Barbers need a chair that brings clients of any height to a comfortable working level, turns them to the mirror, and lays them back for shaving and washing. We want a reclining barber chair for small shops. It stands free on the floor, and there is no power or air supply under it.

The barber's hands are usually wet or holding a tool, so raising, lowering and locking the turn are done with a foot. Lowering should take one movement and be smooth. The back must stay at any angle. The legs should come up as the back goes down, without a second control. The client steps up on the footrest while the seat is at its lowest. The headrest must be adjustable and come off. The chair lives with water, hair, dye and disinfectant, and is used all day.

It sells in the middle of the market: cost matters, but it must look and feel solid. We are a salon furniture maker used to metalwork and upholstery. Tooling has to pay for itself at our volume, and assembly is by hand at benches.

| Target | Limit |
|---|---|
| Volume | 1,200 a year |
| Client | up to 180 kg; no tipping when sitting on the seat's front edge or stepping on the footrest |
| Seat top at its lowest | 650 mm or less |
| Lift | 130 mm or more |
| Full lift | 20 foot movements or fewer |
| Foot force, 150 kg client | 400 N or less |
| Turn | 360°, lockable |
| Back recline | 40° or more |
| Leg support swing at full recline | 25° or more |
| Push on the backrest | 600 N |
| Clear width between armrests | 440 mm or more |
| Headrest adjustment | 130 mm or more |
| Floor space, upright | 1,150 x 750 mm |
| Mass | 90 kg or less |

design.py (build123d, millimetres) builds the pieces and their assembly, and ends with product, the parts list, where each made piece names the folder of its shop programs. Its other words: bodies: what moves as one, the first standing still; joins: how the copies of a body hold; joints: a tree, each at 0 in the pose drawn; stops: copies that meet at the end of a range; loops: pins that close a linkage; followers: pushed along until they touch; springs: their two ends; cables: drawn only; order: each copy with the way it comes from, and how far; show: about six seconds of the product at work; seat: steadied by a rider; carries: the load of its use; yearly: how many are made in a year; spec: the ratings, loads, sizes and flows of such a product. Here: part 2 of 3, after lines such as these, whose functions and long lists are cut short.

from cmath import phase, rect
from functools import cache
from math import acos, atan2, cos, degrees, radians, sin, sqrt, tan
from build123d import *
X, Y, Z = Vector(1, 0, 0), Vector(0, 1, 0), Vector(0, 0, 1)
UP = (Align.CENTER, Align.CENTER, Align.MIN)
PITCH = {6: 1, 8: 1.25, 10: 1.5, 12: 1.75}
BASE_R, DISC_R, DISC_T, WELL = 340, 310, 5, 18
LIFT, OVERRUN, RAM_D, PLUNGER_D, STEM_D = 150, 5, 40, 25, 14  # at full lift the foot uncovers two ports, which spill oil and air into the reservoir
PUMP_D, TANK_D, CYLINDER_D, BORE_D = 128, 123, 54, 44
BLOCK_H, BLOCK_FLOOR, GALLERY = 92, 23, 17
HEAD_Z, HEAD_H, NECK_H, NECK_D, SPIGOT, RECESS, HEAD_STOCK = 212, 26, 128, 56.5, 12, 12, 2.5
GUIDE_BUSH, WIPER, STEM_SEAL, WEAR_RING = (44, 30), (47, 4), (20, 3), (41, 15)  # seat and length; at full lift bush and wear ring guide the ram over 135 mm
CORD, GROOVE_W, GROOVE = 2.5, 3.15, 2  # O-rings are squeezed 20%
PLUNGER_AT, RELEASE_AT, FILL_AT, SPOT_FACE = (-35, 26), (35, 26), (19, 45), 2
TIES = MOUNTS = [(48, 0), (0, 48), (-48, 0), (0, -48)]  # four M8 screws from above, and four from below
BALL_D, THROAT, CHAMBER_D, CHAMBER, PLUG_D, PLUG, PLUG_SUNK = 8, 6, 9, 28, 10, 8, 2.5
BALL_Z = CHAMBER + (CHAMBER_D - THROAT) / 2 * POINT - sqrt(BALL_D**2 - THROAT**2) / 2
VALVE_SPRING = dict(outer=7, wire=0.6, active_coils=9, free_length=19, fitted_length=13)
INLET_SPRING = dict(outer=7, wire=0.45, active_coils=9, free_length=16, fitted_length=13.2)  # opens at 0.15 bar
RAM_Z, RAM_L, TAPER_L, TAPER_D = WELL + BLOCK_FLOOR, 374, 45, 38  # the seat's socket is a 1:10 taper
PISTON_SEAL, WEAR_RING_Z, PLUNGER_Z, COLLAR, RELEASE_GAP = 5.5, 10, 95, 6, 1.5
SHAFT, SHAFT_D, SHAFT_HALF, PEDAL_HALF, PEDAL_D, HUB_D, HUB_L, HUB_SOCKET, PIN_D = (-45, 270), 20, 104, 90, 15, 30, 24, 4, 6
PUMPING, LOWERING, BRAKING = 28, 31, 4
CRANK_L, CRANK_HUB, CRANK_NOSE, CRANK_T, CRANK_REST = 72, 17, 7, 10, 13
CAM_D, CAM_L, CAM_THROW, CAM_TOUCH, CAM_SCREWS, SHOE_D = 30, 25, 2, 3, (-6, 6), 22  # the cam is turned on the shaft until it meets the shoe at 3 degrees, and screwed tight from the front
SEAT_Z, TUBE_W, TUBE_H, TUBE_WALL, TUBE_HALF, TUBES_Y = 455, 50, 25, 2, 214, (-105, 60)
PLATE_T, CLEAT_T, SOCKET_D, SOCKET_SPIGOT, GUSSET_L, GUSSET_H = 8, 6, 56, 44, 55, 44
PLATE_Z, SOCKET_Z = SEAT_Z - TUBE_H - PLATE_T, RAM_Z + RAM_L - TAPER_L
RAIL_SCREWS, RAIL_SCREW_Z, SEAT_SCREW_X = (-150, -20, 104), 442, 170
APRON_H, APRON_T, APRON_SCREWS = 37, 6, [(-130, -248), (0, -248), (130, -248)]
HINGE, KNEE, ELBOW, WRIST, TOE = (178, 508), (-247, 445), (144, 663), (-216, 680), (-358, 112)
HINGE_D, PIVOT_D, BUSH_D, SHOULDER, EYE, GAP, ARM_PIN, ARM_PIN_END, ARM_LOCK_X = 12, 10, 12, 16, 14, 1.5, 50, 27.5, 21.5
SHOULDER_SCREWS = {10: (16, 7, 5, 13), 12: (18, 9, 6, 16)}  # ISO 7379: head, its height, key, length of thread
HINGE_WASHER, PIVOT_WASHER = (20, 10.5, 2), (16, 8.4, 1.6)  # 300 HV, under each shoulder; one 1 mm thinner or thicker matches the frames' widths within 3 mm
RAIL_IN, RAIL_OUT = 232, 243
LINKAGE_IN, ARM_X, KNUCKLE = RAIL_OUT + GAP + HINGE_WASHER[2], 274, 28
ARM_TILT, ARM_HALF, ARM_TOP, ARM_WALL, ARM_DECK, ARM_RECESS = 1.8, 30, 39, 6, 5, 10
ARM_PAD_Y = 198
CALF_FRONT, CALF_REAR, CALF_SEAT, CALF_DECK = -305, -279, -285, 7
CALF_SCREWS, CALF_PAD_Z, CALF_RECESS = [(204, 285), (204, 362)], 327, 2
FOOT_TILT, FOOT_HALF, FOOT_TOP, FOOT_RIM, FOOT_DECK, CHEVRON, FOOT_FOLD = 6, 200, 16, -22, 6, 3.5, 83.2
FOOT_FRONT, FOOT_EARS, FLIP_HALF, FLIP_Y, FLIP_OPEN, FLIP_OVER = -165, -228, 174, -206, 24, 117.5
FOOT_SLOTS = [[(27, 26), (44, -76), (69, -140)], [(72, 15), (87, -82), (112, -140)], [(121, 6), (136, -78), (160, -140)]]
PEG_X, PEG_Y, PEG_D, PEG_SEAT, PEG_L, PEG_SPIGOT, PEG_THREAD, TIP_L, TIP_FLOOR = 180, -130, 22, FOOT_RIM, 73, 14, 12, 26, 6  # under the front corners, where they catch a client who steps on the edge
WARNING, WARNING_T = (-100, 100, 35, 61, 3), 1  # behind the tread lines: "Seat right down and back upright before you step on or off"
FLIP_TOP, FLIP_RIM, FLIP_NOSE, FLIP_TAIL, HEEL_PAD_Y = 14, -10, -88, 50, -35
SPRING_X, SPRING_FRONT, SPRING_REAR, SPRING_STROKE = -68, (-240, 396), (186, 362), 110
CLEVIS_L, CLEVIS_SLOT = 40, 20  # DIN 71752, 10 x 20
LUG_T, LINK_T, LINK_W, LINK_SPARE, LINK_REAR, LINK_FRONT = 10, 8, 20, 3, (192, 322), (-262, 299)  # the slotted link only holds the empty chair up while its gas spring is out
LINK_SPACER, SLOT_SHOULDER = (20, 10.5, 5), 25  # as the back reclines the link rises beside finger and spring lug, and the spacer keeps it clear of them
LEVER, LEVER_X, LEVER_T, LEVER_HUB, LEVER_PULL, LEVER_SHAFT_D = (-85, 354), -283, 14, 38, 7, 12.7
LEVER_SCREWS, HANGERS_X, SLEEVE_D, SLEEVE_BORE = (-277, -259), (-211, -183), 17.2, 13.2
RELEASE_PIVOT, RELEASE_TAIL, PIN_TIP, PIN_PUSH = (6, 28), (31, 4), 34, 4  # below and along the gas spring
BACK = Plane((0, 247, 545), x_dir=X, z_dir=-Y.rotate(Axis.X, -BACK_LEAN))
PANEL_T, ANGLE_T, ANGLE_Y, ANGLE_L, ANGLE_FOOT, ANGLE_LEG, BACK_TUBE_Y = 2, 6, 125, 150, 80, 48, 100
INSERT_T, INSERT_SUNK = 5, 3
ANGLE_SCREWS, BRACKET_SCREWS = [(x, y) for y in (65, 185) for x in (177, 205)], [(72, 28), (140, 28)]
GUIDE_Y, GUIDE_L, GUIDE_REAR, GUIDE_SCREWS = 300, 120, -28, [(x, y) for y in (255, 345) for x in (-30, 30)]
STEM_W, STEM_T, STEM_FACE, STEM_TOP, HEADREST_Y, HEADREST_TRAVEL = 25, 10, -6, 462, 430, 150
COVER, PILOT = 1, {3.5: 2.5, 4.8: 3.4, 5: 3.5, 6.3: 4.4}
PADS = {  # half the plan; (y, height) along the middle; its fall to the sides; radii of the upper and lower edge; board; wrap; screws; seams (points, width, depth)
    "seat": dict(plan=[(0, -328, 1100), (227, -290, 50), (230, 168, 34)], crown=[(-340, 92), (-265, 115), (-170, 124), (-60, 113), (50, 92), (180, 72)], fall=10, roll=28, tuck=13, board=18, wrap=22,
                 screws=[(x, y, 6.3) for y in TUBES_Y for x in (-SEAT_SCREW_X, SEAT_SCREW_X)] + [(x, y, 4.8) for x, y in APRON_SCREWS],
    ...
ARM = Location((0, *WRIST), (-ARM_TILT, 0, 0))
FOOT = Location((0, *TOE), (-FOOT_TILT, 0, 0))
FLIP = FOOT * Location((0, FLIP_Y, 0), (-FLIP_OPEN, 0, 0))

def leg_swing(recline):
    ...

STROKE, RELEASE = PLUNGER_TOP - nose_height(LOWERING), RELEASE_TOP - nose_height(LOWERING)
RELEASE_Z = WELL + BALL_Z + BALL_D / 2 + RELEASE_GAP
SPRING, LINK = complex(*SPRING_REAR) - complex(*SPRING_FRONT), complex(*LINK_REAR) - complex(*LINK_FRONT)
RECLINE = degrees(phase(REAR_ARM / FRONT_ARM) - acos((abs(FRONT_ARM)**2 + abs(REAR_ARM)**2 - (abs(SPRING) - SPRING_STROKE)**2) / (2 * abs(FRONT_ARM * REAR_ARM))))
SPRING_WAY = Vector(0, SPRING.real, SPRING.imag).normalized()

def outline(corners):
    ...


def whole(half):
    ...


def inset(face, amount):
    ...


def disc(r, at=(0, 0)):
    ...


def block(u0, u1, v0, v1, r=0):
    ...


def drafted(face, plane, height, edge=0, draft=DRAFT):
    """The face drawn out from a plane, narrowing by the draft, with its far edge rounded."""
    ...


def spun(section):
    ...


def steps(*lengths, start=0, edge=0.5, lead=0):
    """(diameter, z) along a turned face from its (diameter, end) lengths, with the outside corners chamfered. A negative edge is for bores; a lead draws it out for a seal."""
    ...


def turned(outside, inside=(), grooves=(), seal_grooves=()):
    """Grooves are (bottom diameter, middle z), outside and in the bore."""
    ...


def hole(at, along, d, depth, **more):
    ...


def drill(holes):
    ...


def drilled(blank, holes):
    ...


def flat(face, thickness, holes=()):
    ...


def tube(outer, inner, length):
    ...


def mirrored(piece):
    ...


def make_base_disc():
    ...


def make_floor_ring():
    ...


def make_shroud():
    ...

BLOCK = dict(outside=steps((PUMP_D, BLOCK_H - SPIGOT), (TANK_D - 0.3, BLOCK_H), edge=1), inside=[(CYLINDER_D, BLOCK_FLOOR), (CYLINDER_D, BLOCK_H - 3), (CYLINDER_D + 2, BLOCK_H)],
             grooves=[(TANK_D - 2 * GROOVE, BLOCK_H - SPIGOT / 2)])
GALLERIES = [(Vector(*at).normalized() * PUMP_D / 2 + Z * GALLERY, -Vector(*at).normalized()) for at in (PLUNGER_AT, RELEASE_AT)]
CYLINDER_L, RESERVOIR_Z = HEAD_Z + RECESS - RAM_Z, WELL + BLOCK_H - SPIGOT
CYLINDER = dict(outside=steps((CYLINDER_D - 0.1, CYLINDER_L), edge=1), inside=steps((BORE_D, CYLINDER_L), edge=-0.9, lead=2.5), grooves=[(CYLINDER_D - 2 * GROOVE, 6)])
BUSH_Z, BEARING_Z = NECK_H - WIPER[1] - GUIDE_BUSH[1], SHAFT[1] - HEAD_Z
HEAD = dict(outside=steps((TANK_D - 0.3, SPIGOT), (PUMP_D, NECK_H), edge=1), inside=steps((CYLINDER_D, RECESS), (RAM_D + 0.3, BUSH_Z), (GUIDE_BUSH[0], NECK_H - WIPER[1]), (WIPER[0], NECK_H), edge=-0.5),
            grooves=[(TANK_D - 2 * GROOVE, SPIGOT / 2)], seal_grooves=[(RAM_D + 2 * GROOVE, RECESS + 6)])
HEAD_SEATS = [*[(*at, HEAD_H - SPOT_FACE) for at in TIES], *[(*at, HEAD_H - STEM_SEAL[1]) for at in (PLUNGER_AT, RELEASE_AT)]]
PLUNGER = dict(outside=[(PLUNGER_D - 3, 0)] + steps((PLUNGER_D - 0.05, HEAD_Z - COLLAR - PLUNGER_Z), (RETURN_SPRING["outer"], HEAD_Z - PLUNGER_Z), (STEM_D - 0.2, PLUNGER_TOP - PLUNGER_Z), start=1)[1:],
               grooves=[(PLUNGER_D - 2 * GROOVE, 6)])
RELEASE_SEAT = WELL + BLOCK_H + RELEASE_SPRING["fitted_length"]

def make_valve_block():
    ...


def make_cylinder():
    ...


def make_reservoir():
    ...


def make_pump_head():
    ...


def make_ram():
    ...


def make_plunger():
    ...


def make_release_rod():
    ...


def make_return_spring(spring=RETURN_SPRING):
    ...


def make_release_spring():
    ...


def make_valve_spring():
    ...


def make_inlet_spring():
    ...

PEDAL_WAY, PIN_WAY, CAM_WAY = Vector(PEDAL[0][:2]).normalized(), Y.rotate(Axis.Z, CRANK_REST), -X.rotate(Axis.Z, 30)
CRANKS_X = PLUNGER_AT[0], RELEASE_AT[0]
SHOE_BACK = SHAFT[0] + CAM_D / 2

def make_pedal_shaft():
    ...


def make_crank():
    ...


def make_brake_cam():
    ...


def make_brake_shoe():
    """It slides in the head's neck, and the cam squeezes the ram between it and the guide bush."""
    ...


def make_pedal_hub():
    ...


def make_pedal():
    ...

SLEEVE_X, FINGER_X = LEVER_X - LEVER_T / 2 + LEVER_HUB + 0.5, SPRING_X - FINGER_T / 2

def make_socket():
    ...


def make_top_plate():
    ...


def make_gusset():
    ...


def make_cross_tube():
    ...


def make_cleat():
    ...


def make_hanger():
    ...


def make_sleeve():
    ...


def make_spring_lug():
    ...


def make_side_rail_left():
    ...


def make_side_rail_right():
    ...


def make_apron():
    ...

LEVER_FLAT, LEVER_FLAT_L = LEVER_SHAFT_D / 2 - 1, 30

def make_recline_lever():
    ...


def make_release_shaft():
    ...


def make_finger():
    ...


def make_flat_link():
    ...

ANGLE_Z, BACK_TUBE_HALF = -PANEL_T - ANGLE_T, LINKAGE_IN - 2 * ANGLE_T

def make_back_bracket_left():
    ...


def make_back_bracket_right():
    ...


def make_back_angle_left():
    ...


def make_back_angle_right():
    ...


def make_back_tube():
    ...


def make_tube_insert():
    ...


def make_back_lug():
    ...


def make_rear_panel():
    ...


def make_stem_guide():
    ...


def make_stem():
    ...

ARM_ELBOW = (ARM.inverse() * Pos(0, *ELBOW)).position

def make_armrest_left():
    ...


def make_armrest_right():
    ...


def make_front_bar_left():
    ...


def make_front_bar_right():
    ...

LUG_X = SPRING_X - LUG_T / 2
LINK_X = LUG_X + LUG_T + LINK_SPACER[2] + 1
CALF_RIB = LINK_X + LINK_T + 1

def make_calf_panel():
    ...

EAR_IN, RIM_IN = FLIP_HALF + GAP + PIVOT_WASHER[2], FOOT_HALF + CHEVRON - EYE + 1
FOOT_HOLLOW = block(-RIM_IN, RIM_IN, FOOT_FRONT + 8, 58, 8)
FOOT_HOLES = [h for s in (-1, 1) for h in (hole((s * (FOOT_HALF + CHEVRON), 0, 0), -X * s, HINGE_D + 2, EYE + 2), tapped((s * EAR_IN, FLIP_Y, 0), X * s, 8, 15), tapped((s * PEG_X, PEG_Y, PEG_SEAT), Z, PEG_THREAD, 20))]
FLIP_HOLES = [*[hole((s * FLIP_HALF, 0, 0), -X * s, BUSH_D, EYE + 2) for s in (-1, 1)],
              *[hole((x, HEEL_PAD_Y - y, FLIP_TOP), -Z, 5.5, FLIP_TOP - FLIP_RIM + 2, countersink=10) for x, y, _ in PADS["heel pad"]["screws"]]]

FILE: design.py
def foot_slots(through):
    """Each tread line is a groove that opens into a slot at the front."""
    slots = []
    for s in (-1, 1):
        for line in FOOT_SLOTS:
            a, b = [Vector(s * x, y) for x, y in (line[1:] if through else line[:2])]
            with BuildSketch() as slot, Locations(Location((a + b) / 2, degrees(atan2((b - a).Y, (b - a).X)))):
                SlotCenterToCenter((b - a).length, 15 if through else 11)
            slots.append(drafted(slot.face(), Plane.XY.offset(FOOT_TOP), -FOOT_DECK if through else -2, draft=8 if through else 30))
    return slots

@cache
def foot_casting():
    with BuildPart() as casting:
        plan = outline(whole([(140, 66, 30), (160, 84, 10), (FOOT_HALF, 84, 6), (FOOT_HALF, FOOT_EARS, 18), (EAR_IN, FOOT_EARS, 3), (EAR_IN, FOOT_FRONT, 3)]))
        add(drafted(plan, Plane.XY, FOOT_TOP, 2))
        add(drafted(plan, Plane.XY, FOOT_RIM))
        with BuildPart(mode=Mode.SUBTRACT):
            add(drafted(FOOT_HOLLOW, Plane.XY.offset(FOOT_RIM), FOOT_TOP - FOOT_DECK - FOOT_RIM, 1.5))
            for rib in (block(-FOOT_HALF, FOOT_HALF, PEG_Y - 4, PEG_Y + 4), disc(13, (-PEG_X, PEG_Y)), disc(13, (PEG_X, PEG_Y))):
                add(drafted(rib, Plane.XY.offset(FOOT_TOP), PEG_SEAT - FOOT_TOP), mode=Mode.SUBTRACT)
        with BuildSketch(Plane.YZ), Locations(Location((FLIP_Y, 0), -FLIP_OPEN)):  # the flip rest's tail stops under the front edge
            add(block(0, FLIP_TAIL + 12, -30, FLIP_TOP))
        extrude(amount=EAR_IN - 0.5, both=True, mode=Mode.SUBTRACT)
        with BuildPart():
            chevron = outline([(74, FOOT_RIM + 1), (-22, FOOT_RIM + 1), (-64, 0), (-46, FOOT_TOP - 2), (74, FOOT_TOP - 2)])
            add([drafted(chevron, Plane.YZ.offset(s * (FOOT_HALF - 1)), s * (CHEVRON + 2), draft=25) for s in (-1, 1)])
            ridge = outline(whole([(FOOT_HALF + CHEVRON - 1, -30), (FOOT_HALF + CHEVRON, 0), (FOOT_HALF + CHEVRON - 1, 30)]))
            extrude(Plane.XZ * ridge, 100, both=True, mode=Mode.INTERSECT)
        add(foot_slots(False) + foot_slots(True), mode=Mode.SUBTRACT)
    return casting.part


def make_foot_plate():
    return drilled(foot_casting(), FOOT_HOLES)


def make_warning_plate():
    return flat(block(*WARNING), WARNING_T)


@cache
def flip_casting():
    with BuildPart() as casting:
        plan = block(-FLIP_HALF, FLIP_HALF, FLIP_NOSE, FLIP_TAIL, 10)
        add(drafted(plan, Plane.XY, FLIP_TOP, 4))
        add(drafted(plan, Plane.XY, FLIP_RIM))
        with BuildPart(mode=Mode.SUBTRACT):
            add(drafted(block(EYE - FLIP_HALF - 0.7, FLIP_HALF - EYE + 0.7, FLIP_NOSE + 8, FLIP_TAIL - 8, 6), Plane.XY.offset(FLIP_RIM), FLIP_TOP - FLIP_RIM - 5.5, 0.5))
            for x, y, _ in PADS["heel pad"]["screws"]:
                add(drafted(disc(9, (x, HEEL_PAD_Y - y)), Plane.XY.offset(FLIP_TOP), FLIP_RIM - FLIP_TOP), mode=Mode.SUBTRACT)
    return casting.part


def make_flip_rest():
    return drilled(flip_casting(), FLIP_HOLES)


PEG = dict(outside=steps((PEG_SPIGOT, 0), (PEG_D, PEG_L), (PEG_THREAD, PEG_L + 16), start=TIP_FLOOR - TIP_L + 1, edge=1), grooves=[(9.4, PEG_L + GROOVE_W / 2)])
TIP = [(0, -TIP_L), (9.5, -TIP_L, 2), (PEG_D / 2, 0, 0.5), (PEG_SPIGOT / 2 - 0.3, 0), (PEG_SPIGOT / 2 - 0.3, TIP_FLOOR - TIP_L), (0, TIP_FLOOR - TIP_L)]


def make_peg():
    return turned(**PEG)


def make_peg_tip():
    return spun(outline(TIP))


# Upholstery

def pad_plan(name, amount=0):
    return inset(outline(whole(PADS[name]["plan"])), amount)


def on_top(shape, point):
    return max(shape.find_intersection_points(Axis(point, Z)), key=lambda hit: hit[0].Z)


def seam(top, points, width, depth):
    """A sewn crease: the cover swells up on both sides of it."""
    line, sections = Edge.make_spline([Vector(p) for p in points]), []
    for t in [(1 - cos(radians(angle))) / 2 for angle in range(0, 181, 12)]:
        at, normal = on_top(top, line @ t)
        with BuildSketch() as section:
            with BuildLine():
                ThreePointArc((0, -depth), (width * 0.4, -depth * 0.33), (width, 1))
                Polyline((width, 1), (width, 8), (-width, 8), (-width, 1))
                ThreePointArc((-width, 1), (-width * 0.4, -depth * 0.33), (0, -depth))
            make_face()
        across = normal.cross(line % t)
        sections.append(Plane(at, x_dir=across, z_dir=across.cross(normal)) * section.face())
    return Solid.make_loft([s.outer_wire() for s in sections])


@cache
def plump(name, amount):
    """The pad without its creases, and its crown."""
    pad = PADS[name]
    half = max(c[0] for c in pad["plan"]) + 10
    with BuildPart() as crown:
        for y, height in pad["crown"]:
            with BuildSketch(Plane.XZ.offset(-y)):
                with BuildLine():
                    edge = height - amount - pad["fall"]
                    Polyline((-half, edge), (-half, -5), (half, -5), (half, edge))
                    Spline((half, edge), (0, height - amount), (-half, edge))
                make_face()
        loft()
    with BuildPart() as body:
        extrude(pad_plan(name, amount).moved(Pos(0, 0, amount)), 200)
        add(crown.part, mode=Mode.INTERSECT)
        fillet(body.faces().sort_by(Axis.Z)[-1].edges(), pad["roll"] - amount)
        if "tuck" in pad:
            fillet(body.faces().sort_by(Axis.Z)[0].edges(), pad["tuck"] - amount)
    return body.part, crown.part


@cache
def cushion(name, amount):
    """The upholstered shape, or what lies so far under its surface."""
    with BuildPart() as body:
        smooth, crown = plump(name, amount)
        add(smooth)
        if creases := [seam(crown, *line) for line in PADS[name].get("seams", [])]:
            add(creases + [mirrored(c) for c in creases if c.center().X > 1], mode=Mode.SUBTRACT)
    return body.part


def pilots(name):
    return [hole((x, y, 0), Z, PILOT[d], PADS[name]["board"] + 1) for x, y, d in PADS[name]["screws"]]


def board(name):
    with BuildPart() as piece:
        extrude(Pos(0, 0, COVER) * pad_plan(name, COVER), PADS[name]["board"] - COVER)
        if "tuck" in PADS[name]:
            fillet(piece.faces().sort_by(Axis.Z)[0].edges(), PADS[name]["tuck"] - COVER)
        extrude(pad_plan(name, PADS[name]["wrap"]), COVER)
        drill(pilots(name))
    return piece.part


def foam(name):
    with BuildPart() as piece:
        add(cushion(name, COVER))
        split(bisect_by=Plane.XY.offset(PADS[name]["board"]))
    return piece.part


def cover(name):
    with BuildPart() as piece:
        add(cushion(name, 0))
        add(cushion(name, COVER), mode=Mode.SUBTRACT)
        extrude(pad_plan(name, PADS[name]["wrap"]), COVER, mode=Mode.SUBTRACT)
    return piece.part


def make_seat_board():
    return board("seat")


def make_seat_foam():
    return foam("seat")


def make_seat_cover():
    return cover("seat")


def make_back_board():
    return board("back")


def make_back_foam():
    return foam("back")


def make_back_cover():
    return cover("back")


def make_headrest_board():
    return board("headrest")


def make_headrest_foam():
    return foam("headrest")


def make_headrest_cover():
    return cover("headrest")


def make_arm_pad_board():
    return board("arm pad")


def make_arm_pad_foam():
    return foam("arm pad")


def make_arm_pad_cover():
    return cover("arm pad")


def make_calf_pad_board():
    return board("calf pad")


def make_calf_pad_foam():
    return foam("calf pad")


def make_calf_pad_cover():
    return cover("calf pad")


def make_heel_pad_board():
    return board("heel pad")


def make_heel_pad_foam():
    return foam("heel pad")


def make_heel_pad_cover():
    return cover("heel pad")


# Bought parts; a screw's shank points to -z

def screw(*lengths, key=0, bore=0):
    """(diameter, from, to) along the axis, the head first, with a hexagon socket."""
    with BuildPart() as part:
        for d, z0, z1 in lengths:
            extrude(Pos(0, 0, z0) * disc(d / 2), z1 - z0, dir=Z)
        top = part.faces().sort_by(Axis.Z)[-1]
        chamfer(top.edges(), lengths[0][0] / 16)
        if key:
            with BuildSketch(Plane.XY.offset(lengths[0][2])):
                RegularPolygon(key / 2, 6, major_radius=False)
            extrude(amount=-key * 0.7, mode=Mode.SUBTRACT)
        if bore:
            Hole(bore / 2)
    return part.part

def cap_screw(d, length):
    return screw((1.5 * d + 1, 0, d), (d, -length, 0), key={6: 5, 8: 6, 10: 8}[d])

def shoulder_screw(length, d=PIVOT_D):
    head, height, key, thread_l = SHOULDER_SCREWS[d]
    return screw((head, 0, height), (d, -length, 0), (d - 2, -length - thread_l, -length), key=key)


def set_screw(d=PLUG_D, length=PLUG, bore=0):
    return screw((d, -length, 0), key=d / 2, bore=bore)


def button_screw():
    with BuildPart() as part:
        add(turned([(8, -20), (8, 0), (14, 0), (14, 0.7), (12.7, 1.8), (9.8, 3.3), (6.2, 4.4)]))
        with BuildSketch(Plane.XY.offset(4.4)):
            RegularPolygon(2.5, 6, major_radius=False)
        extrude(amount=-3, mode=Mode.SUBTRACT)
    return part.part


def flanged_bush(d):
    return turned([(d + 2, -12), (d + 2, 0), (d + 8, 0), (d + 8, 1)], [(d + 0.08, -12), (d + 0.08, 1)])


def tapping_screw(d, length):
    return turned([(d / 5, -length), (d, 0.8 * d - length), (d, 0), (1.9 * d, 0), (1.9 * d, 0.48 * d), (1.25 * d, 0.83 * d)])


def o_ring(bore):
    return Solid.make_torus((bore + CORD) / 2, CORD / 2)


def lip_seal(rod, seat, length):
    return turned([(seat, 0), (seat, length)], [(rod + 1, 0), (rod - 0.5, 1), (rod - 0.5, length - 1), (rod + 1, length)])


def wear_ring():
    with BuildPart() as part:
        add(tube(BORE_D - 0.06, *WEAR_RING))
        extrude(block(-1, 1, 0, BORE_D), WEAR_RING[1], mode=Mode.SUBTRACT)
    return part.part


def dowel(d, length, puller=0):
    return turned(steps((d, length), edge=d / 10), [(puller, 0), (puller, 2 * puller)] * bool(puller))


def lock_nut():
    with BuildPart() as part:
        with BuildSketch():
            RegularPolygon(6.5, 6, major_radius=False)
        extrude(amount=6.8)
        Cylinder(6, 9.2, align=UP)
        Hole(4)
    return part.part


def star_knob():
    with BuildPart() as part:
        with BuildSketch(Plane.XY.offset(12)):
            Circle(20)
            with PolarLocations(24, 6):
                Circle(8, mode=Mode.SUBTRACT)
        extrude(amount=12)
        add(turned([(8, -16), (8, 0), (18, 0), (18, 12)]))
    return part.part


def gas_spring():
    """Rod with its release head, release lever, valve pin, cylinder and clevis, along z from the front pivot."""
    length, floor = abs(SPRING), PIN_TIP + 5
    mouth = floor + 17 + SPRING_STROKE
    with BuildPart() as rod:
        extrude(Plane.YZ * block(-11, 11, -11, floor + 12, 5), 9.9, both=True)
        Box(LUG_T + 0.3, 30, 2 * floor, mode=Mode.SUBTRACT)
        extrude(Plane.YZ * disc(2, RELEASE_PIVOT), 9, both=True)
        add(turned([(17, floor + 12), (17, floor + 17), (10, floor + 17), (10, mouth + 10), (23.9, mouth + 10), (23.9, mouth + 18)]))
        with Locations((0, 0, floor)):
            Cylinder(2.05, 10 + PIN_PUSH, align=UP, mode=Mode.SUBTRACT)
        drill([hole((-10, 0, 0), X, PIVOT_D + 0.1, 22)])
    with BuildPart() as lever:
        (down, along), (tail, end) = RELEASE_PIVOT, RELEASE_TAIL
        with BuildSketch(Plane.YZ):
            add([disc(3, RELEASE_TAIL), outline([(-4, along - 4, 2), (-4, along + 4, 2), (down + 6, along + 4, 10), (tail - 3, along - 3, 8), (tail + 1, end), (tail - 2.5, end), (tail - 10, along - 9, 4), (down + 5, along - 4, 10)])])
            add(disc(2.05, RELEASE_PIVOT), mode=Mode.SUBTRACT)
        extrude(amount=LUG_T / 2 - 0.2, both=True)
    with BuildPart() as pin:
        add(turned([(4, PIN_TIP), (4, floor + 10)]))
        with Locations((0, 0, PIN_TIP)):
            Sphere(2)
    with BuildPart() as cylinder:
        add(turned(steps((28, length - CLEVIS_L), start=mouth, edge=2), [(10.1, mouth), (10.1, mouth + 10), (24, mouth + 10), (24, mouth + 18 + SPRING_STROKE)]))
    with BuildPart() as clevis:
        add(turned([(18, length - CLEVIS_L), (18, length - CLEVIS_L + 10)]))
        extrude(Plane.YZ * block(-10, 10, length - CLEVIS_L + 10, length + 12, 4), 9.9, both=True)
        with Locations((0, 0, length)):
            Box(LUG_T + 0.3, 30, 2 * CLEVIS_SLOT, mode=Mode.SUBTRACT)
        drill([hole((-10, 0, length), X, PIVOT_D + 0.1, 22)])
    return rod.part, lever.part, pin.part, cylinder.part, clevis.part


def at(point, way=Z):
    return Plane(point, z_dir=way).location


def side(x, y, z):
    return Plane((x, y, z), x_dir=Y, z_dir=X).location


SIDES, HEAD_TOP = (-1, 1), HEAD_Z + HEAD_H
PUMP, PUMP_HEAD, PLUNGER_PLACE, PEDAL_PLACE, SEAT = Pos(0, 0, WELL), Pos(0, 0, HEAD_Z), Pos(*PLUNGER_AT, PLUNGER_Z), side(0, *SHAFT), Pos(0, 0, SEAT_Z)
VALVES = [PUMP * Pos(PLUNGER_AT), PUMP * Pos(RELEASE_AT), PLUNGER_PLACE]  # outlet, release, inlet
GAS_SPRING = Plane((SPRING_X, *SPRING_FRONT), x_dir=X, z_dir=SPRING_WAY).location
BACK_PLACE, ARMS = BACK.location, [Pos(s * ARM_X, 0, 0) * ARM for s in SIDES]
PAD_PLACES = {"seat": [SEAT], "back": [BACK_PLACE], "headrest": [BACK_PLACE * Pos(0, HEADREST_Y, STEM_FACE)], "arm pad": [arm * Pos(0, ARM_PAD_Y, ARM_TOP - ARM_RECESS) for arm in ARMS],
              "calf pad": [Plane((0, CALF_FRONT + CALF_RECESS, CALF_PAD_Z), x_dir=X, z_dir=-Y).location], "heel pad": [FLIP * Pos(0, HEEL_PAD_Y, FLIP_RIM) * Rot(180, 0, 0)]}
HINGES = [place * at(X * s * x, X * s) for place, x in ((Pos(0, *HINGE), RAIL_OUT), (Pos(0, *KNEE), RAIL_OUT), (FOOT, FOOT_HALF + CHEVRON)) for s in SIDES]
PIVOTS = [FLIP * at(X * s * FLIP_HALF, X * s) for s in SIDES]
CLEVIS_PINS, SLOT_PIN = [at((SPRING_X - 10, *p), -X) for p in (SPRING_FRONT, SPRING_REAR)], at((LUG_X + SLOT_SHOULDER, *LINK_REAR), X)
ARM_PIVOTS = [at((s * ARM_X, *point), X * s) for s in SIDES for point in (ELBOW, WRIST)]
ARM_LOCKS = [arm * Pos(point - X * s * ARM_LOCK_X) for s, arm in zip(SIDES, ARMS) for point in (ARM_ELBOW, Vector())]
PEGS = [FOOT * Pos(s * PEG_X, PEG_Y, PEG_SEAT - PEG_L) for s in SIDES]


def behind(name, grip, screws=slice(None)):
    """Where a pad's screws go in, so far behind its board."""
    return [place * at((x, y, -grip), -Z) for place in PAD_PLACES[name] for x, y, _ in PADS[name]["screws"][screws]]


if __name__ == "__main__":
    ball, plug, long_screw = Solid.make_sphere(BALL_D / 2), set_screw(), tapping_screw(4.8, 25)
    gas_rod, gas_lever, gas_pin, gas_cylinder, gas_clevis = gas_spring()
    assembly = Compound(children=[
        Pos() * make_floor_ring(),  # Floor ring-1
        Pos() * make_base_disc(),  # Base disc-1
        Pos() * make_shroud(),  # Shroud-1
        PUMP * make_valve_block(),  # Valve block-1
        *[at((*p, WELL - DISC_T), -Z) * cap_screw(8, 18) for p in MOUNTS],  # Base screw
        *[v * Pos(0, 0, BALL_Z) * ball for v in VALVES],  # Valve ball
        *[v * Pos(0, 0, PLUG_SUNK + PLUG) * make_valve_spring() for v in VALVES[:2]],  # Valve spring
        PLUNGER_PLACE * Pos(0, 0, PLUG_SUNK + PLUG) * make_inlet_spring(),  # Inlet spring-1
        *[v * at(Z * PLUG_SUNK, -Z) * plug for v in VALVES[:2]],  # Plug
        *[PUMP * at(p - way * 2, -way) * plug for p, way in GALLERIES],  # Plug
        Pos(*FILL_AT, HEAD_TOP + 2) * screw((14, 0, 10), (PLUG_D, -PLUG, 0), key=5),  # Breather-1
        PLUNGER_PLACE * at(Z * PLUG_SUNK, -Z) * set_screw(bore=4.8),  # Vented plug-1
        Pos(0, 0, RAM_Z) * make_cylinder(),  # Cylinder-1
        Pos(0, 0, RAM_Z + CYLINDER["grooves"][0][1]) * o_ring(50),  # Cylinder O-ring-1
        Pos(0, 0, RESERVOIR_Z) * make_reservoir(),  # Reservoir-1
        *[place * Pos(0, 0, part["grooves"][0][1]) * o_ring(119) for place, part in ((PUMP, BLOCK), (PUMP_HEAD, HEAD))],  # Reservoir O-ring
        Pos(0, 0, RAM_Z) * make_ram(),  # Ram-1
        Pos(0, 0, RAM_Z + PISTON_SEAL) * o_ring(40),  # Piston O-ring-1
        Pos(0, 0, RAM_Z + WEAR_RING_Z) * wear_ring(),  # Wear ring-1
        PUMP_HEAD * Pos(0, 0, HEAD["seal_grooves"][0][1]) * o_ring(39),  # Ram O-ring-1
        PUMP_HEAD * Pos(0, 0, BUSH_Z) * tube(GUIDE_BUSH[0], RAM_D, GUIDE_BUSH[1]),  # Guide bush-1
        PUMP_HEAD * Pos(0, 0, NECK_H - WIPER[1]) * lip_seal(RAM_D - 0.08, *WIPER),  # Wiper-1
        *[PUMP_HEAD * Pos(seat) * lip_seal(STEM_D - 0.2, *STEM_SEAL) for seat in HEAD_SEATS[4:]],  # Stem seal
        PLUNGER_PLACE * make_plunger(),  # Plunger-1
        PLUNGER_PLACE * Pos(0, 0, PLUNGER["grooves"][0][1]) * o_ring(21),  # Plunger O-ring-1
        PUMP * Pos(*PLUNGER_AT, BLOCK_H) * make_return_spring(),  # Return spring-1
        Pos(*RELEASE_AT, RELEASE_Z) * make_release_rod(),  # Release rod-1
        PUMP * Pos(*RELEASE_AT, BLOCK_H) * make_release_spring(),  # Release spring-1
        PUMP_HEAD * make_pump_head(),  # Pump head-1
        *[PUMP_HEAD * Pos(seat) * tube(14, 8, 1) for seat in HEAD_SEATS[:4]],  # Tie seal
        *[PUMP_HEAD * Pos(Vector(seat) + Z) * cap_screw(8, 150) for seat in HEAD_SEATS[:4]],  # Tie screw
        Plane((0, SHOE_BACK, SHAFT[1]), x_dir=X, z_dir=Y).location * make_brake_shoe(),  # Brake shoe-1
        PEDAL_PLACE * make_pedal_shaft(),  # Pedal shaft-1
        PEDAL_PLACE * make_brake_cam(),  # Brake cam-1
        *[PEDAL_PLACE * at(Z * x + CAM_WAY * (SHAFT_D / 2 + 5.96), CAM_WAY) * set_screw(6, 6) for x in CAM_SCREWS],  # Cam screw
        *[PEDAL_PLACE * Pos(0, 0, x - CRANK_T / 2) * Rot(0, 0, CRANK_REST) * make_crank() for x in CRANKS_X],  # Crank
        *[PEDAL_PLACE * at(Z * x - PIN_WAY * 16, PIN_WAY) * dowel(PIN_D, 32) for x in CRANKS_X],  # Crank pin
        Pos(0, *SHAFT) * make_pedal(),  # Pedal-1
        *[PEDAL_PLACE * Pos(0, 0, s * PEDAL_HALF) * make_pedal_hub() for s in SIDES],  # Pedal hub
        *[PEDAL_PLACE * at(Z * s * PEDAL_HALF - PEDAL_WAY * HUB_D / 2, -PEDAL_WAY) * button_screw() for s in SIDES],  # Pedal screw
        Pos(0, 0, SOCKET_Z) * make_socket(),  # Socket-1
        Pos(0, 0, PLATE_Z + PLATE_T) * tube(20, 10.5, 2),  # Ram washer-1
        Pos(0, 0, PLATE_Z + PLATE_T + 2) * cap_screw(10, 35),  # Ram screw-1
        Pos(0, 0, PLATE_Z) * make_top_plate(),  # Top plate-1
        *[Rot(0, 0, turn) * side(-PLATE_T / 2, SOCKET_D / 2, PLATE_Z) * make_gusset() for turn in (0, 180)],  # Gusset
        *[Pos(0, y, SEAT_Z - TUBE_H / 2) * make_cross_tube() for y in TUBES_Y],  # Cross tube
        *[side(x, 0, RAIL_SCREW_Z) * make_cleat() for x in (-TUBE_HALF - CLEAT_T, TUBE_HALF)],  # Cleat
        *[side(x, *LEVER) * make_hanger() for x in HANGERS_X],  # Hanger
        side(SLEEVE_X, *LEVER) * make_sleeve(),  # Sleeve-1
        side(LUG_X, *SPRING_FRONT) * make_spring_lug(),  # Spring lug-1
        Pos() * make_side_rail_right(),  # Side rail right-1
        Pos() * make_side_rail_left(),  # Side rail left-1
        *[at((s * TUBE_HALF, y, RAIL_SCREW_Z), -X * s) * cap_screw(8, 18) for s in SIDES for y in RAIL_SCREWS],  # Rail screw
        SEAT * make_apron(),  # Apron-1
        *[place * tapping_screw(4.8, 19) for place in behind("seat", APRON_T, slice(4, None))],  # Apron screw
        *[place * tapping_screw(6.3, 19) for place in behind("seat", TUBE_WALL, slice(4))],  # Seat screw
        SEAT * make_seat_board(),  # Seat board-1
        SEAT * make_seat_foam(),  # Seat foam-1
        SEAT * make_seat_cover(),  # Seat cover-1
        Pos(LEVER_X, *LEVER) * make_release_shaft(),  # Release shaft-1
        side(FINGER_X, *LEVER) * make_finger(),  # Finger-1
        Pos(LEVER_X, *LEVER) * make_recline_lever(),  # Recline lever-1
        *[at((x, LEVER[0], LEVER[1] - LEVER_FLAT - 16), -Z) * cap_screw(6, 16) for x in LEVER_SCREWS],  # Lever screw
        GAS_SPRING * gas_rod,  # Gas spring rod-1
        GAS_SPRING * gas_lever,  # Gas spring lever-1
        GAS_SPRING * gas_pin,  # Gas spring pin-1
        GAS_SPRING * gas_cylinder,  # Gas spring cylinder-1
        GAS_SPRING * gas_clevis,  # Gas spring clevis-1
        *[place * shoulder_screw(20) for place in CLEVIS_PINS],  # Clevis screw
        *[place * at((0, 0, -20), -Z) * lock_nut() for place in CLEVIS_PINS],  # Lock nut
        SLOT_PIN * shoulder_screw(SLOT_SHOULDER),  # Slot screw-1
        SLOT_PIN * at((0, 0, -SLOT_SHOULDER), -Z) * lock_nut(),  # Lock nut-3
        side(LUG_X + LUG_T, *LINK_REAR) * tube(*LINK_SPACER),  # Link spacer-1
        Plane((LINK_X, *LINK_FRONT), x_dir=(0, LINK.real, LINK.imag), z_dir=X).location * make_flat_link(),  # Flat link-1
        at((CALF_RIB - 10, *LINK_FRONT), -X) * shoulder_screw(10),  # Link screw-1
        *[place * flanged_bush(HINGE_D) for place in HINGES],  # Hinge bush
        *[place * at((0, 0, GAP - SHOULDER), -Z) * shoulder_screw(SHOULDER, HINGE_D) for place in HINGES],  # Hinge screw
        *[place * Pos(0, 0, GAP) * tube(*HINGE_WASHER) for place in HINGES],  # Hinge washer
        *[place * Pos(0, 0, GAP) * tube(*PIVOT_WASHER) for place in PIVOTS],  # Pivot washer
        *[place * flanged_bush(PIVOT_D) for place in PIVOTS],  # Pivot bush
        *[place * at((0, 0, GAP - SHOULDER), -Z) * shoulder_screw(SHOULDER) for place in PIVOTS],  # Pivot screw
        Pos() * make_back_bracket_right(),  # Back bracket right-1
        Pos() * make_back_bracket_left(),  # Back bracket left-1
        BACK_PLACE * make_back_angle_right(),  # Back angle right-1
        BACK_PLACE * make_back_angle_left(),  # Back angle left-1
        *[BACK_PLACE * at((s * (LINKAGE_IN - ANGLE_T), *p), -X * s) * cap_screw(8, 18) for s in SIDES for p in BRACKET_SCREWS],  # Bracket screw
        BACK_PLACE * Pos(0, BACK_TUBE_Y, ANGLE_Z - TUBE_H / 2) * make_back_tube(),  # Back tube-1

        *[BACK_PLACE * Plane((s * (BACK_TUBE_HALF - INSERT_SUNK), BACK_TUBE_Y, ANGLE_Z - TUBE_H / 2), x_dir=Y, z_dir=X * s).location * make_tube_insert() for s in SIDES],  # Tube insert
        side(LUG_X, 0, 0) * make_back_lug(),  # Back lug-1
        BACK_PLACE * Pos(0, 0, -PANEL_T) * make_rear_panel(),  # Rear panel-1
        BACK_PLACE * make_back_board(),  # Back board-1
        BACK_PLACE * make_back_foam(),  # Back foam-1
        BACK_PLACE * make_back_cover(),  # Back cover-1
        *[place * tapping_screw(6.3, 25) for place in behind("back", -ANGLE_Z, slice(8))],  # Back screw
        BACK_PLACE * make_stem_guide(),  # Stem guide-1
        *[place * long_screw for place in behind("back", PANEL_T + 5, slice(8, None))],  # Guide screw
        BACK_PLACE * at((0, GUIDE_Y, STEM_FACE - STEM_T - 16), -Z) * star_knob(),  # Knob-1
        BACK_PLACE * make_stem(),  # Stem-1
        *[place * long_screw for place in behind("headrest", STEM_T)],  # Headrest screw
        PAD_PLACES["headrest"][0] * make_headrest_board(),  # Headrest board-1
        PAD_PLACES["headrest"][0] * make_headrest_foam(),  # Headrest foam-1
        PAD_PLACES["headrest"][0] * make_headrest_cover(),  # Headrest cover-1
        ARMS[0] * make_armrest_right(),  # Armrest right-1
        ARMS[1] * make_armrest_left(),  # Armrest left-1
        *[place * Pos(0, 0, -ARM_PIN_END) * dowel(PIVOT_D, ARM_PIN, 6) for place in ARM_PIVOTS],  # Arm pin
        *[place * at(-Z * (PIVOT_D / 2 + 10), -Z) * set_screw(6, 10) for place in ARM_LOCKS],  # Arm lock screw
        *[place * Pos(0, 0, -12.5) * tube(BUSH_D, PIVOT_D + 0.08, 25) for place in ARM_PIVOTS],  # Arm bush
        *[place * make_arm_pad_board() for place in PAD_PLACES["arm pad"]],  # Arm pad board
        *[place * make_arm_pad_foam() for place in PAD_PLACES["arm pad"]],  # Arm pad foam
        *[place * make_arm_pad_cover() for place in PAD_PLACES["arm pad"]],  # Arm pad cover
        *[place * tapping_screw(3.5, 16) for place in behind("arm pad", ARM_DECK)],  # Arm screw
        Pos() * make_front_bar_right(),  # Front bar right-1
        Pos() * make_front_bar_left(),  # Front bar left-1
        Pos() * make_calf_panel(),  # Calf panel-1
        *[at((s * x, CALF_REAR, z), Y) * cap_screw(6, 16) for s in SIDES for x, z in CALF_SCREWS],  # Panel screw
        PAD_PLACES["calf pad"][0] * make_calf_pad_board(),  # Calf pad board-1
        PAD_PLACES["calf pad"][0] * make_calf_pad_foam(),  # Calf pad foam-1
        PAD_PLACES["calf pad"][0] * make_calf_pad_cover(),  # Calf pad cover-1
        *[place * tapping_screw(3.5, 19) for place in behind("calf pad", CALF_DECK)],  # Calf screw
        FOOT * make_foot_plate(),  # Foot plate-1
        FOOT * Pos(0, 0, FOOT_TOP) * make_warning_plate(),  # Warning plate-1
        *[place * make_peg() for place in PEGS],  # Peg
        *[place * make_peg_tip() for place in PEGS],  # Peg tip
        FLIP * make_flip_rest(),  # Flip rest-1
        PAD_PLACES["heel pad"][0] * make_heel_pad_board(),  # Heel pad board-1
        PAD_PLACES["heel pad"][0] * make_heel_pad_foam(),  # Heel pad foam-1
        PAD_PLACES["heel pad"][0] * make_heel_pad_cover(),  # Heel pad cover-1
        *[place * turned([(0.4, -35), (5, -29), (5, -2.5), (10, 0)]) for place in behind("heel pad", FLIP_TOP - FLIP_RIM)],  # Heel screw
    ])


def copies(*names):
    """ "Peg" is Peg-1; "Peg 1 2" is Peg-1 and Peg-2."""
    return [f"{name.rstrip(' 0123456789')}-{k}" for name in names for k in [w for w in name.split() if w.isdigit()] or [1]]


def made(material, finish, *names):
    return {name: dict(folder=name.lower().replace(" ", "_"), material=material, finish=finish) for name in names}


def bought(name, finish="zinc steel", **more):
    return dict(bought=name, finish=finish, **more)


def thread(d, pitch, start, end, male=True):
    return {"male": male, "d": d, "pitch": pitch, "from": list(start), "to": list(end)}


def put(names, way, travel=60, **more):
    return {"put": names if names[0].startswith("@") else copies(*names), "from": list(way), "travel": travel, **more}


def off_shaft(way):
    return Y * way.X + Z * way.Y


def group(name, first, *rest):
    return {"group": name, "steps": [{"put": copies(first)}, *rest]}


def layers(pad, k=1):
    return [f"{pad} {layer} {k}" for layer in ("board", "foam", "cover")]


def upholstered(pad, k=0):
    place, (first, *rest) = PAD_PLACES[pad.lower()][k], layers(pad, k + 1)
    return group(f"{pad} {k + 1}", first, *[put([name], place.z_axis.direction, 150) for name in rest])


def stitching(name, count, forward=0):
    """The thread of the seam round a pad's edge; moved forward, it dips over the front roll."""
    line = Pos(0, -forward) * pad_plan(name, 0.25 * PADS[name]["roll"]).outer_wire()
    hits = [on_top(plump(name, 0)[0], line @ (k / count)) for k in range(count)]
    points = [(PAD_PLACES[name][0] * Pos(point + normal * 0.6)).position for point, normal in hits]
    return dict(d=1.6, finish="white fabric", through=[[name, list(points[k % count]), list((points[(k + 1) % count] - points[k - 1]).normalized())] for k in range(count + 1)])


def hinge(name, on, moves, point, span, **more):
    return dict(name=name, type="hinge", on=on, moves=moves, at=[0, *point], axis=[-1, 0, 0], range=span, **more)


def slide(name, on, point, way, span, **more):
    return dict(name=name, type="slide", on=on, moves=name, at=list(point), axis=list(way), range=span, **more)


PAD_NAMES, GREY, BLACK, GREEN = [name.capitalize() for name in PADS], "#68686e paint", "black paint", "#87866c leather"
FORWARD, UPWARD, FOOT_UP, FLIP_UP, ARM_UP = BACK.z_dir, BACK.y_dir, FOOT.z_axis.direction, FLIP.z_axis.direction, ARM.z_axis.direction
GAS, GAS_PAIR = f"locking gas spring 10/28, {SPRING_STROKE} stroke, 400 N, rigid in compression, with lever release head and clevis", ("Gas spring rod", "Gas spring cylinder")
product = {
    "name": "Hydraulic reclining barber chair",
    "yearly": 1200,
    "pieces": {  # the 0.7 litre of ISO 32 oil in the pump is no piece
        **made("aluminium A356", GREY, *[f"{name} {hand}" for name in ("Side rail", "Back bracket", "Armrest", "Front bar") for hand in ("right", "left")],
               "Apron", "Calf panel", "Foot plate", "Flip rest", "Recline lever"),  # heat-treated to T6, then brushed under a tinted lacquer; the heat and the brush have no step
        **made("structural steel S355", BLACK, "Base disc"), **made("ABS", "black plastic", "Shroud", "Rear panel"), **made("rubber", "black rubber", "Floor ring", "Peg tip"),
        **made("cast iron", BLACK, "Valve block"), **made("cast iron", "zinc steel", "Pump head"), **made("phosphor bronze", "bronze", "Brake shoe"), **made("mild steel S235", BLACK, "Reservoir"),
        **made("structural steel S355", "steel", "Cylinder"), **made("steel C45", "chrome", "Ram", "Pedal shaft", "Plunger"), **made("spring steel", "steel", "Return spring", "Release spring", "Valve spring", "Inlet spring"),
        **made("free-cutting steel 11SMnPb30", "zinc steel", "Brake cam"), **made("free-cutting steel 11SMnPb30", "chrome", "Peg", "Release rod"), **made("structural steel S355", "chrome", "Pedal", "Pedal hub", "Stem"),
        **made("structural steel S355", "zinc steel", "Crank", "Release shaft", "Finger", "Flat link", "Socket", "Top plate", "Gusset", "Cross tube", "Cleat", "Hanger", "Sleeve", "Spring lug",
               "Back tube", "Back lug", "Tube insert"), **made("mild steel S235", "zinc steel", "Back angle right", "Back angle left"), **made("aluminium 6063-T6", "aluminium", "Stem guide"), **made("aluminium 6063-T6", "#f2b632 paint", "Warning plate"),
        **made("plywood", "plywood", *[f"{name} board" for name in PAD_NAMES]), **made("foam", "cream foam", *[f"{name} foam" for name in PAD_NAMES]),
        **made("leather", GREEN, *[f"{name} cover" for name in PAD_NAMES]),  # the covers are cut and sewn from leather cloth (vinyl on a knitted backing)
        **{name: bought(size) for name, size in {  # the cap screws go in with threadlocker
            "Base screw": "ISO4762 M8x18", "Tie screw": "ISO4762 M8x150", "Ram screw": "ISO4762 M10x35", "Ram washer": "ISO7089 M10", "Rail screw": "ISO4762 M8x18", "Bracket screw": "ISO4762 M8x18",
            "Lever screw": "ISO4762 M6x16", "Panel screw": "ISO4762 M6x16", "Lock nut": "ISO7040 M8", "Valve ball": "BALL 8", "Seat screw": "TAPPING 6.3x19", "Back screw": "TAPPING 6.3x25", "Heel screw": "WOOD 5x35",
            "Pedal screw": "ISO7380 M8x20", "Cam screw": "ISO4026 M6x6", "Arm lock screw": "ISO4026 M6x10", "Hinge washer": "ISO7089 M10", "Pivot washer": "ISO7089 M8",
            "Apron screw": "TAPPING 4.8x19", "Guide screw": "TAPPING 4.8x25", "Headrest screw": "TAPPING 4.8x25", "Arm screw": "TAPPING 3.5x16", "Calf screw": "TAPPING 3.5x19"}.items()},
        **{f"{name} O-ring": bought(f"ORING {bore}x{CORD}", "black rubber", material="rubber NBR") for name, bore in (("Cylinder", 50), ("Reservoir", 119), ("Ram", 39), ("Piston", 40), ("Plunger", 21))},
        "Wiper": bought("wiper seal 40 x 47 x 4", "black rubber", material="rubber NBR"), "Stem seal": bought("lip seal 14 x 20 x 3", "black rubber", material="rubber NBR"),
        "Tie seal": bought("bonded seal washer M8, steel with an NBR lip", material="steel"), "Guide bush": bought("wrapped PTFE-lined bush 40 x 44 x 30", "bronze", material="phosphor bronze"),
        "Wear ring": bought("split guide ring 44 x 41 x 15, bronze-filled PTFE", "brown plastic", material="PTFE", flexible=True),
        **{f"{name} screw": bought(f"ISO 7379 hex socket head shoulder screw {d} x {length}, M{d - 2}, with locking patch", material="steel",
                                   threads=[thread(d - 2, PITCH[d - 2], -Z * length, -Z * (length + SHOULDER_SCREWS[d][-1]))])
           for name, d, length in (("Hinge", HINGE_D, SHOULDER), ("Pivot", PIVOT_D, SHOULDER), ("Clevis", PIVOT_D, 20), ("Link", PIVOT_D, 10), ("Slot", PIVOT_D, SLOT_SHOULDER))},
        "Crank pin": bought(f"ISO 8748 coiled spring pin {PIN_D} x 32, heavy duty", material="steel"),
        "Arm pin": bought(f"ISO 8735 dowel pin {PIVOT_D} x {ARM_PIN}, tapped M6 for drawing it out", material="steel"),
        **{name: bought(kind, threads=[thread(PLUG_D, 1, Vector(), -Z * PLUG)], material="steel") for name, kind in {
            "Plug": "DIN 906 pipe plug, taper thread M10 x 1", "Vented plug": "vented set screw M10 x 1 x 8, with locking patch",
            "Breather": "breather plug with filter, taper thread M10 x 1, shut up to 0.1 bar either way"}.items()},
        **{f"{name} bush": bought(f"flanged nylon bush {d} x {d + 2} x 13", "black plastic", material="PA6") for name, d in (("Hinge", HINGE_D), ("Pivot", PIVOT_D))},
        "Arm bush": bought("nylon bush 10 x 12 x 25", "black plastic", material="PA6"), "Link spacer": bought("nylon spacer 10.5 x 20 x 5", "black plastic", material="PA6"),
        "Knob": bought("star knob 40, stud M8 x 16", "black plastic", threads=[thread(8, PITCH[8], Vector(), -Z * 16)], material="PA6", grams=25),
        "Gas spring rod": bought(GAS, "chrome", material="steel", grams=200), "Gas spring pin": bought(GAS, "chrome", material="steel", grams=2), "Gas spring clevis": bought(GAS, material="steel", grams=75),
        "Gas spring lever": bought(GAS, material="steel", grams=25), "Gas spring cylinder": bought(GAS, BLACK, material="steel", grams=450),
    },
    "bodies": {name: copies(*names) for name, names in {
        "base": ["Base disc"],
        "pedal": ["Pedal shaft", "Pedal", "Pedal hub 1 2", "Pedal screw 1 2", "Crank 1 2", "Crank pin 1 2", "Brake cam", "Cam screw 1 2"],
        "plunger": ["Plunger", "Plunger O-ring", "Vented plug", "Inlet spring"], "release rod": ["Release rod"],
        "outlet ball": ["Valve ball 1"], "release ball": ["Valve ball 2"], "inlet ball": ["Valve ball 3"],
        "seat": ["Ram", "Piston O-ring", "Wear ring", "Socket", "Ram washer", "Ram screw", "Top plate", "Gusset 1 2", "Cross tube 1 2", "Cleat 1 2", "Hanger 1 2", "Sleeve", "Spring lug", "Side rail right", "Side rail left", "Rail screw 1 2 3 4 5 6",
                 "Apron", "Apron screw 1 2 3", "Seat screw 1 2 3 4", *layers("Seat"), "Hinge bush 1 2 3 4"],
        "lever": ["Release shaft", "Finger", "Recline lever", "Lever screw 1 2"],
        "gas rod": ["Gas spring rod", "Clevis screw 1", "Lock nut 1"], "gas lever": ["Gas spring lever"], "gas pin": ["Gas spring pin"],
        "gas cylinder": ["Gas spring cylinder", "Gas spring clevis", "Clevis screw 2", "Lock nut 2"], "link": ["Flat link"],
        "back": ["Back bracket right", "Back bracket left", "Back angle right", "Back angle left", "Bracket screw 1 2 3 4", "Back tube", "Tube insert 1 2", "Back lug", "Rear panel", *layers("Back"),
                 "Back screw 1 2 3 4 5 6 7 8", "Stem guide", "Guide screw 1 2 3 4", "Hinge screw 1 2", "Hinge washer 1 2", "Slot screw", "Link spacer", "Lock nut 3", "Arm bush 1 3"],
        "knob": ["Knob"], "headrest": ["Stem", "Headrest screw 1 2", *layers("Headrest")],
        "right arm": ["Armrest right", "Arm pin 1 2", "Arm lock screw 1 2", "Arm screw 1 2", *layers("Arm pad", 1)],
        "left arm": ["Armrest left", "Arm pin 3 4", "Arm lock screw 3 4", "Arm screw 3 4", *layers("Arm pad", 2)],
        "leg rest": ["Front bar right", "Front bar left", "Calf panel", "Panel screw 1 2 3 4", *layers("Calf pad"), "Calf screw 1 2", "Hinge screw 3 4 5 6", "Hinge washer 3 4 5 6", "Link screw", "Arm bush 2 4"],
        "foot plate": ["Foot plate", "Warning plate", "Peg 1 2", "Peg tip 1 2", "Hinge bush 5 6", "Pivot screw 1 2", "Pivot washer 1 2"],
        "flip rest": ["Flip rest", *layers("Heel pad"), "Heel screw 1 2", "Pivot bush 1 2"]}.items()},
    "joins": [[a, b, how] for how, pairs in {
        "weld": [("Top plate", "Socket"), ("Top plate", "Spring lug"), ("Top plate", "Cross tube 1 2"), ("Cleat 1 2", "Cross tube 1 2"), ("Cross tube", "Hanger 1 2"), ("Sleeve", "Hanger 1 2"),  # MIG fillets
                 ("Back tube", "Back lug"), ("Back tube", "Tube insert 1 2"), ("Back tube", "Back angle right"), ("Back tube", "Back angle left"), ("Top plate", "Gusset 1 2"), ("Socket", "Gusset 1 2"), ("Pedal", "Pedal hub 1 2"),
                 ("Release shaft", "Finger")],  # a plug weld
        "press": [("Peg 1", "Peg tip 1"), ("Peg 2", "Peg tip 2"), ("Pump head", "Guide bush"), ("Pump head", "Wiper"), ("Pump head", "Stem seal 1 2"),
                  ("Crank 1", "Crank pin 1"), ("Crank 2", "Crank pin 2"), ("Pedal shaft", "Crank pin 1 2"),
                  ("Side rail right", "Hinge bush 1 3"), ("Side rail left", "Hinge bush 2 4"), ("Foot plate", "Hinge bush 5 6"), ("Flip rest", "Pivot bush 1 2"),
                  ("Back bracket right", "Arm bush 1"), ("Front bar right", "Arm bush 2"), ("Back bracket left", "Arm bush 3"), ("Front bar left", "Arm bush 4")],  # the bushes are also captive between their neighbours
        "glue": [("Floor ring", "Base disc"), ("Foot plate", "Warning plate")]
        + [(layers(name, k)[0], layers(name, k)[i]) for name in PAD_NAMES for k in range(1, 1 + len(PAD_PLACES[name.lower()])) for i in (1, 2)],  # the foams are glued, the covers stapled
        "rests": [("Shroud", "Base disc")]}.items() for first, second in pairs for a in copies(first) for b in copies(second)],
    "joints": [
        hinge("pedal", "base", "pedal", SHAFT, [-BRAKING, LOWERING], holds_by="hand"),  # the range ends with the shoe hard on the ram; in 3 degrees more the brake springs 0.1 mm, to 4 kN, and locks itself
        slide("plunger", "base", (*PLUNGER_AT, PLUNGER_Z), Z, [-STROKE, 0]),
        slide("release rod", "base", (*RELEASE_AT, RELEASE_Z), Z, [-RELEASE, 0]),
        slide("release ball", "base", (*RELEASE_AT, WELL + BALL_Z), Z, [RELEASE_GAP - RELEASE, 0]),
        slide("outlet ball", "base", (*PLUNGER_AT, WELL + BALL_Z), Z, [-1.5, 0], holds_by="load"),
        slide("inlet ball", "plunger", (*PLUNGER_AT, PLUNGER_Z + BALL_Z), Z, [-1.5, 0], holds_by="load"),
        dict(name="lift", type="turn-slide", on="base", moves="seat", at=[0, 0, HEAD_Z], axis=[0, 0, 1], range=[0, LIFT + OVERRUN], holds_by="load"),  # trapped oil holds the height, and the brake the turn
        hinge("lever", "seat", "lever", LEVER, [0, LEVER_PULL], holds_by="hand"),
        hinge("recline", "seat", "back", HINGE, [0, RECLINE], after={"lever": LEVER_PULL - 1}, holds_by=copies(*GAS_PAIR)),
        hinge("gas rod", "seat", "gas rod", SPRING_FRONT, [-10, 5]),  # gas rod, its lever and pin, arms and link only follow; their ranges are only bounds
        hinge("gas lever", "gas rod", "gas lever", tuple((GAS_SPRING * Pos(0, *RELEASE_PIVOT)).position)[1:], [0, 30], holds_by="load"),  # the gas returns pin, lever and finger
        slide("gas pin", "gas rod", (SPRING_X, *SPRING_FRONT), SPRING_WAY, [0, PIN_PUSH], holds_by="load"),
        slide("gas cylinder", "gas rod", (SPRING_X, *SPRING_FRONT), -SPRING_WAY, [0, SPRING_STROKE], holds_by=copies(*GAS_PAIR)),
        hinge("leg rest", "seat", "leg rest", KNEE, [0, leg_swing(RECLINE)]),
        *[hinge(arm, "back", arm, ELBOW, [-RECLINE - 10, 0]) for arm in ("right arm", "left arm")],
        hinge("link", "leg rest", "link", LINK_FRONT, [-RECLINE, 0]),
        hinge("foot plate", "leg rest", "foot plate", TOE, [0, FOOT_FOLD], holds_by="hand"),
        hinge("flip rest", "foot plate", "flip rest", tuple(FLIP.position)[1:], [0, FLIP_OVER], holds_by="hand"),
        dict(name="knob", type="screw", on="back", moves="knob", at=BACK.from_local_coords((0, GUIDE_Y, 0)), axis=-FORWARD, pitch=PITCH[8], range=[0, 11 * 360], comes_out=True),
        slide("headrest", "back", BACK.from_local_coords((0, GUIDE_Y, STEM_FACE)), UPWARD, [0, HEADREST_TRAVEL], after={"knob": 360}, comes_out=True, holds_by=copies("Knob", "Stem")),
    ],
    "loops": [
        *[dict(between=[arm, "leg rest"], at=[s * ARM_X, *WRIST], axis=[1, 0, 0]) for s, arm in zip(SIDES, ("right arm", "left arm"))],
        dict(between=["gas cylinder", "back"], at=[SPRING_X, *SPRING_REAR], axis=[1, 0, 0]),
        dict(between=["link", "back"], type="slot", at=[LINK_X, *LINK_REAR], axis=[1, 0, 0], along=[0, LINK.real, LINK.imag]),
    ],
    "followers": [dict(joint=joint, between=copies(*pair), toward=toward) for joint, pair, toward in (
        ("plunger", ("Plunger", "Crank 1"), 1), ("release rod", ("Release rod", "Crank 2"), 1), ("release ball", ("Valve ball 2", "Release rod"), 1),
        ("gas lever", ("Gas spring lever", "Finger"), -1), ("gas pin", ("Gas spring pin", "Gas spring lever"), -1))],

    "stops": [dict(joint=joint, at=value, between=copies(*pair)) for joint, value, pair in (
        ("pedal", -BRAKING, ("Brake cam", "Brake shoe")), ("pedal", LOWERING, ("Crank", "Plunger")), ("plunger", -STROKE, ("Plunger", "Valve block")),
        ("lift.slide", 0, ("Ram", "Valve block")), ("lift.slide", LIFT + OVERRUN, ("Ram", "Pump head")), ("release rod", 0, ("Release rod", "Pump head")),
        ("lever", 0, ("Finger", "Spring lug")), ("lever", LEVER_PULL, ("Finger", "Spring lug")), ("recline", 0, GAS_PAIR), ("recline", RECLINE, GAS_PAIR),
        ("headrest", 0, ("Stem", "Back tube")), ("foot plate", 0, ("Foot plate", "Front bar left")), ("foot plate", FOOT_FOLD, ("Flip rest", "Calf pad cover")),
        ("flip rest", 0, ("Flip rest", "Foot plate")), ("flip rest", FLIP_OVER, ("Flip rest", "Foot plate")))],

    "springs": [
        {"copy": "Return spring-1", "from": ["base", [*PLUNGER_AT, WELL + BLOCK_H]], "to": ["plunger", [*PLUNGER_AT, HEAD_Z - COLLAR]]},
        {"copy": "Release spring-1", "from": ["base", [*RELEASE_AT, WELL + BLOCK_H]], "to": ["release rod", [*RELEASE_AT, RELEASE_SEAT]]},
        *[{"copy": copy, "from": [on, v.position + Z * (PLUG_SUNK + PLUG)], "to": [f"{name} ball", v.position + Z * (PLUG_SUNK + PLUG + spring["fitted_length"])]}
          for v, (copy, spring, on, name) in zip(VALVES, (("Valve spring-1", VALVE_SPRING, "base", "outlet"), ("Valve spring-2", VALVE_SPRING, "base", "release"), ("Inlet spring-1", INLET_SPRING, "plunger", "inlet")))],
    ],
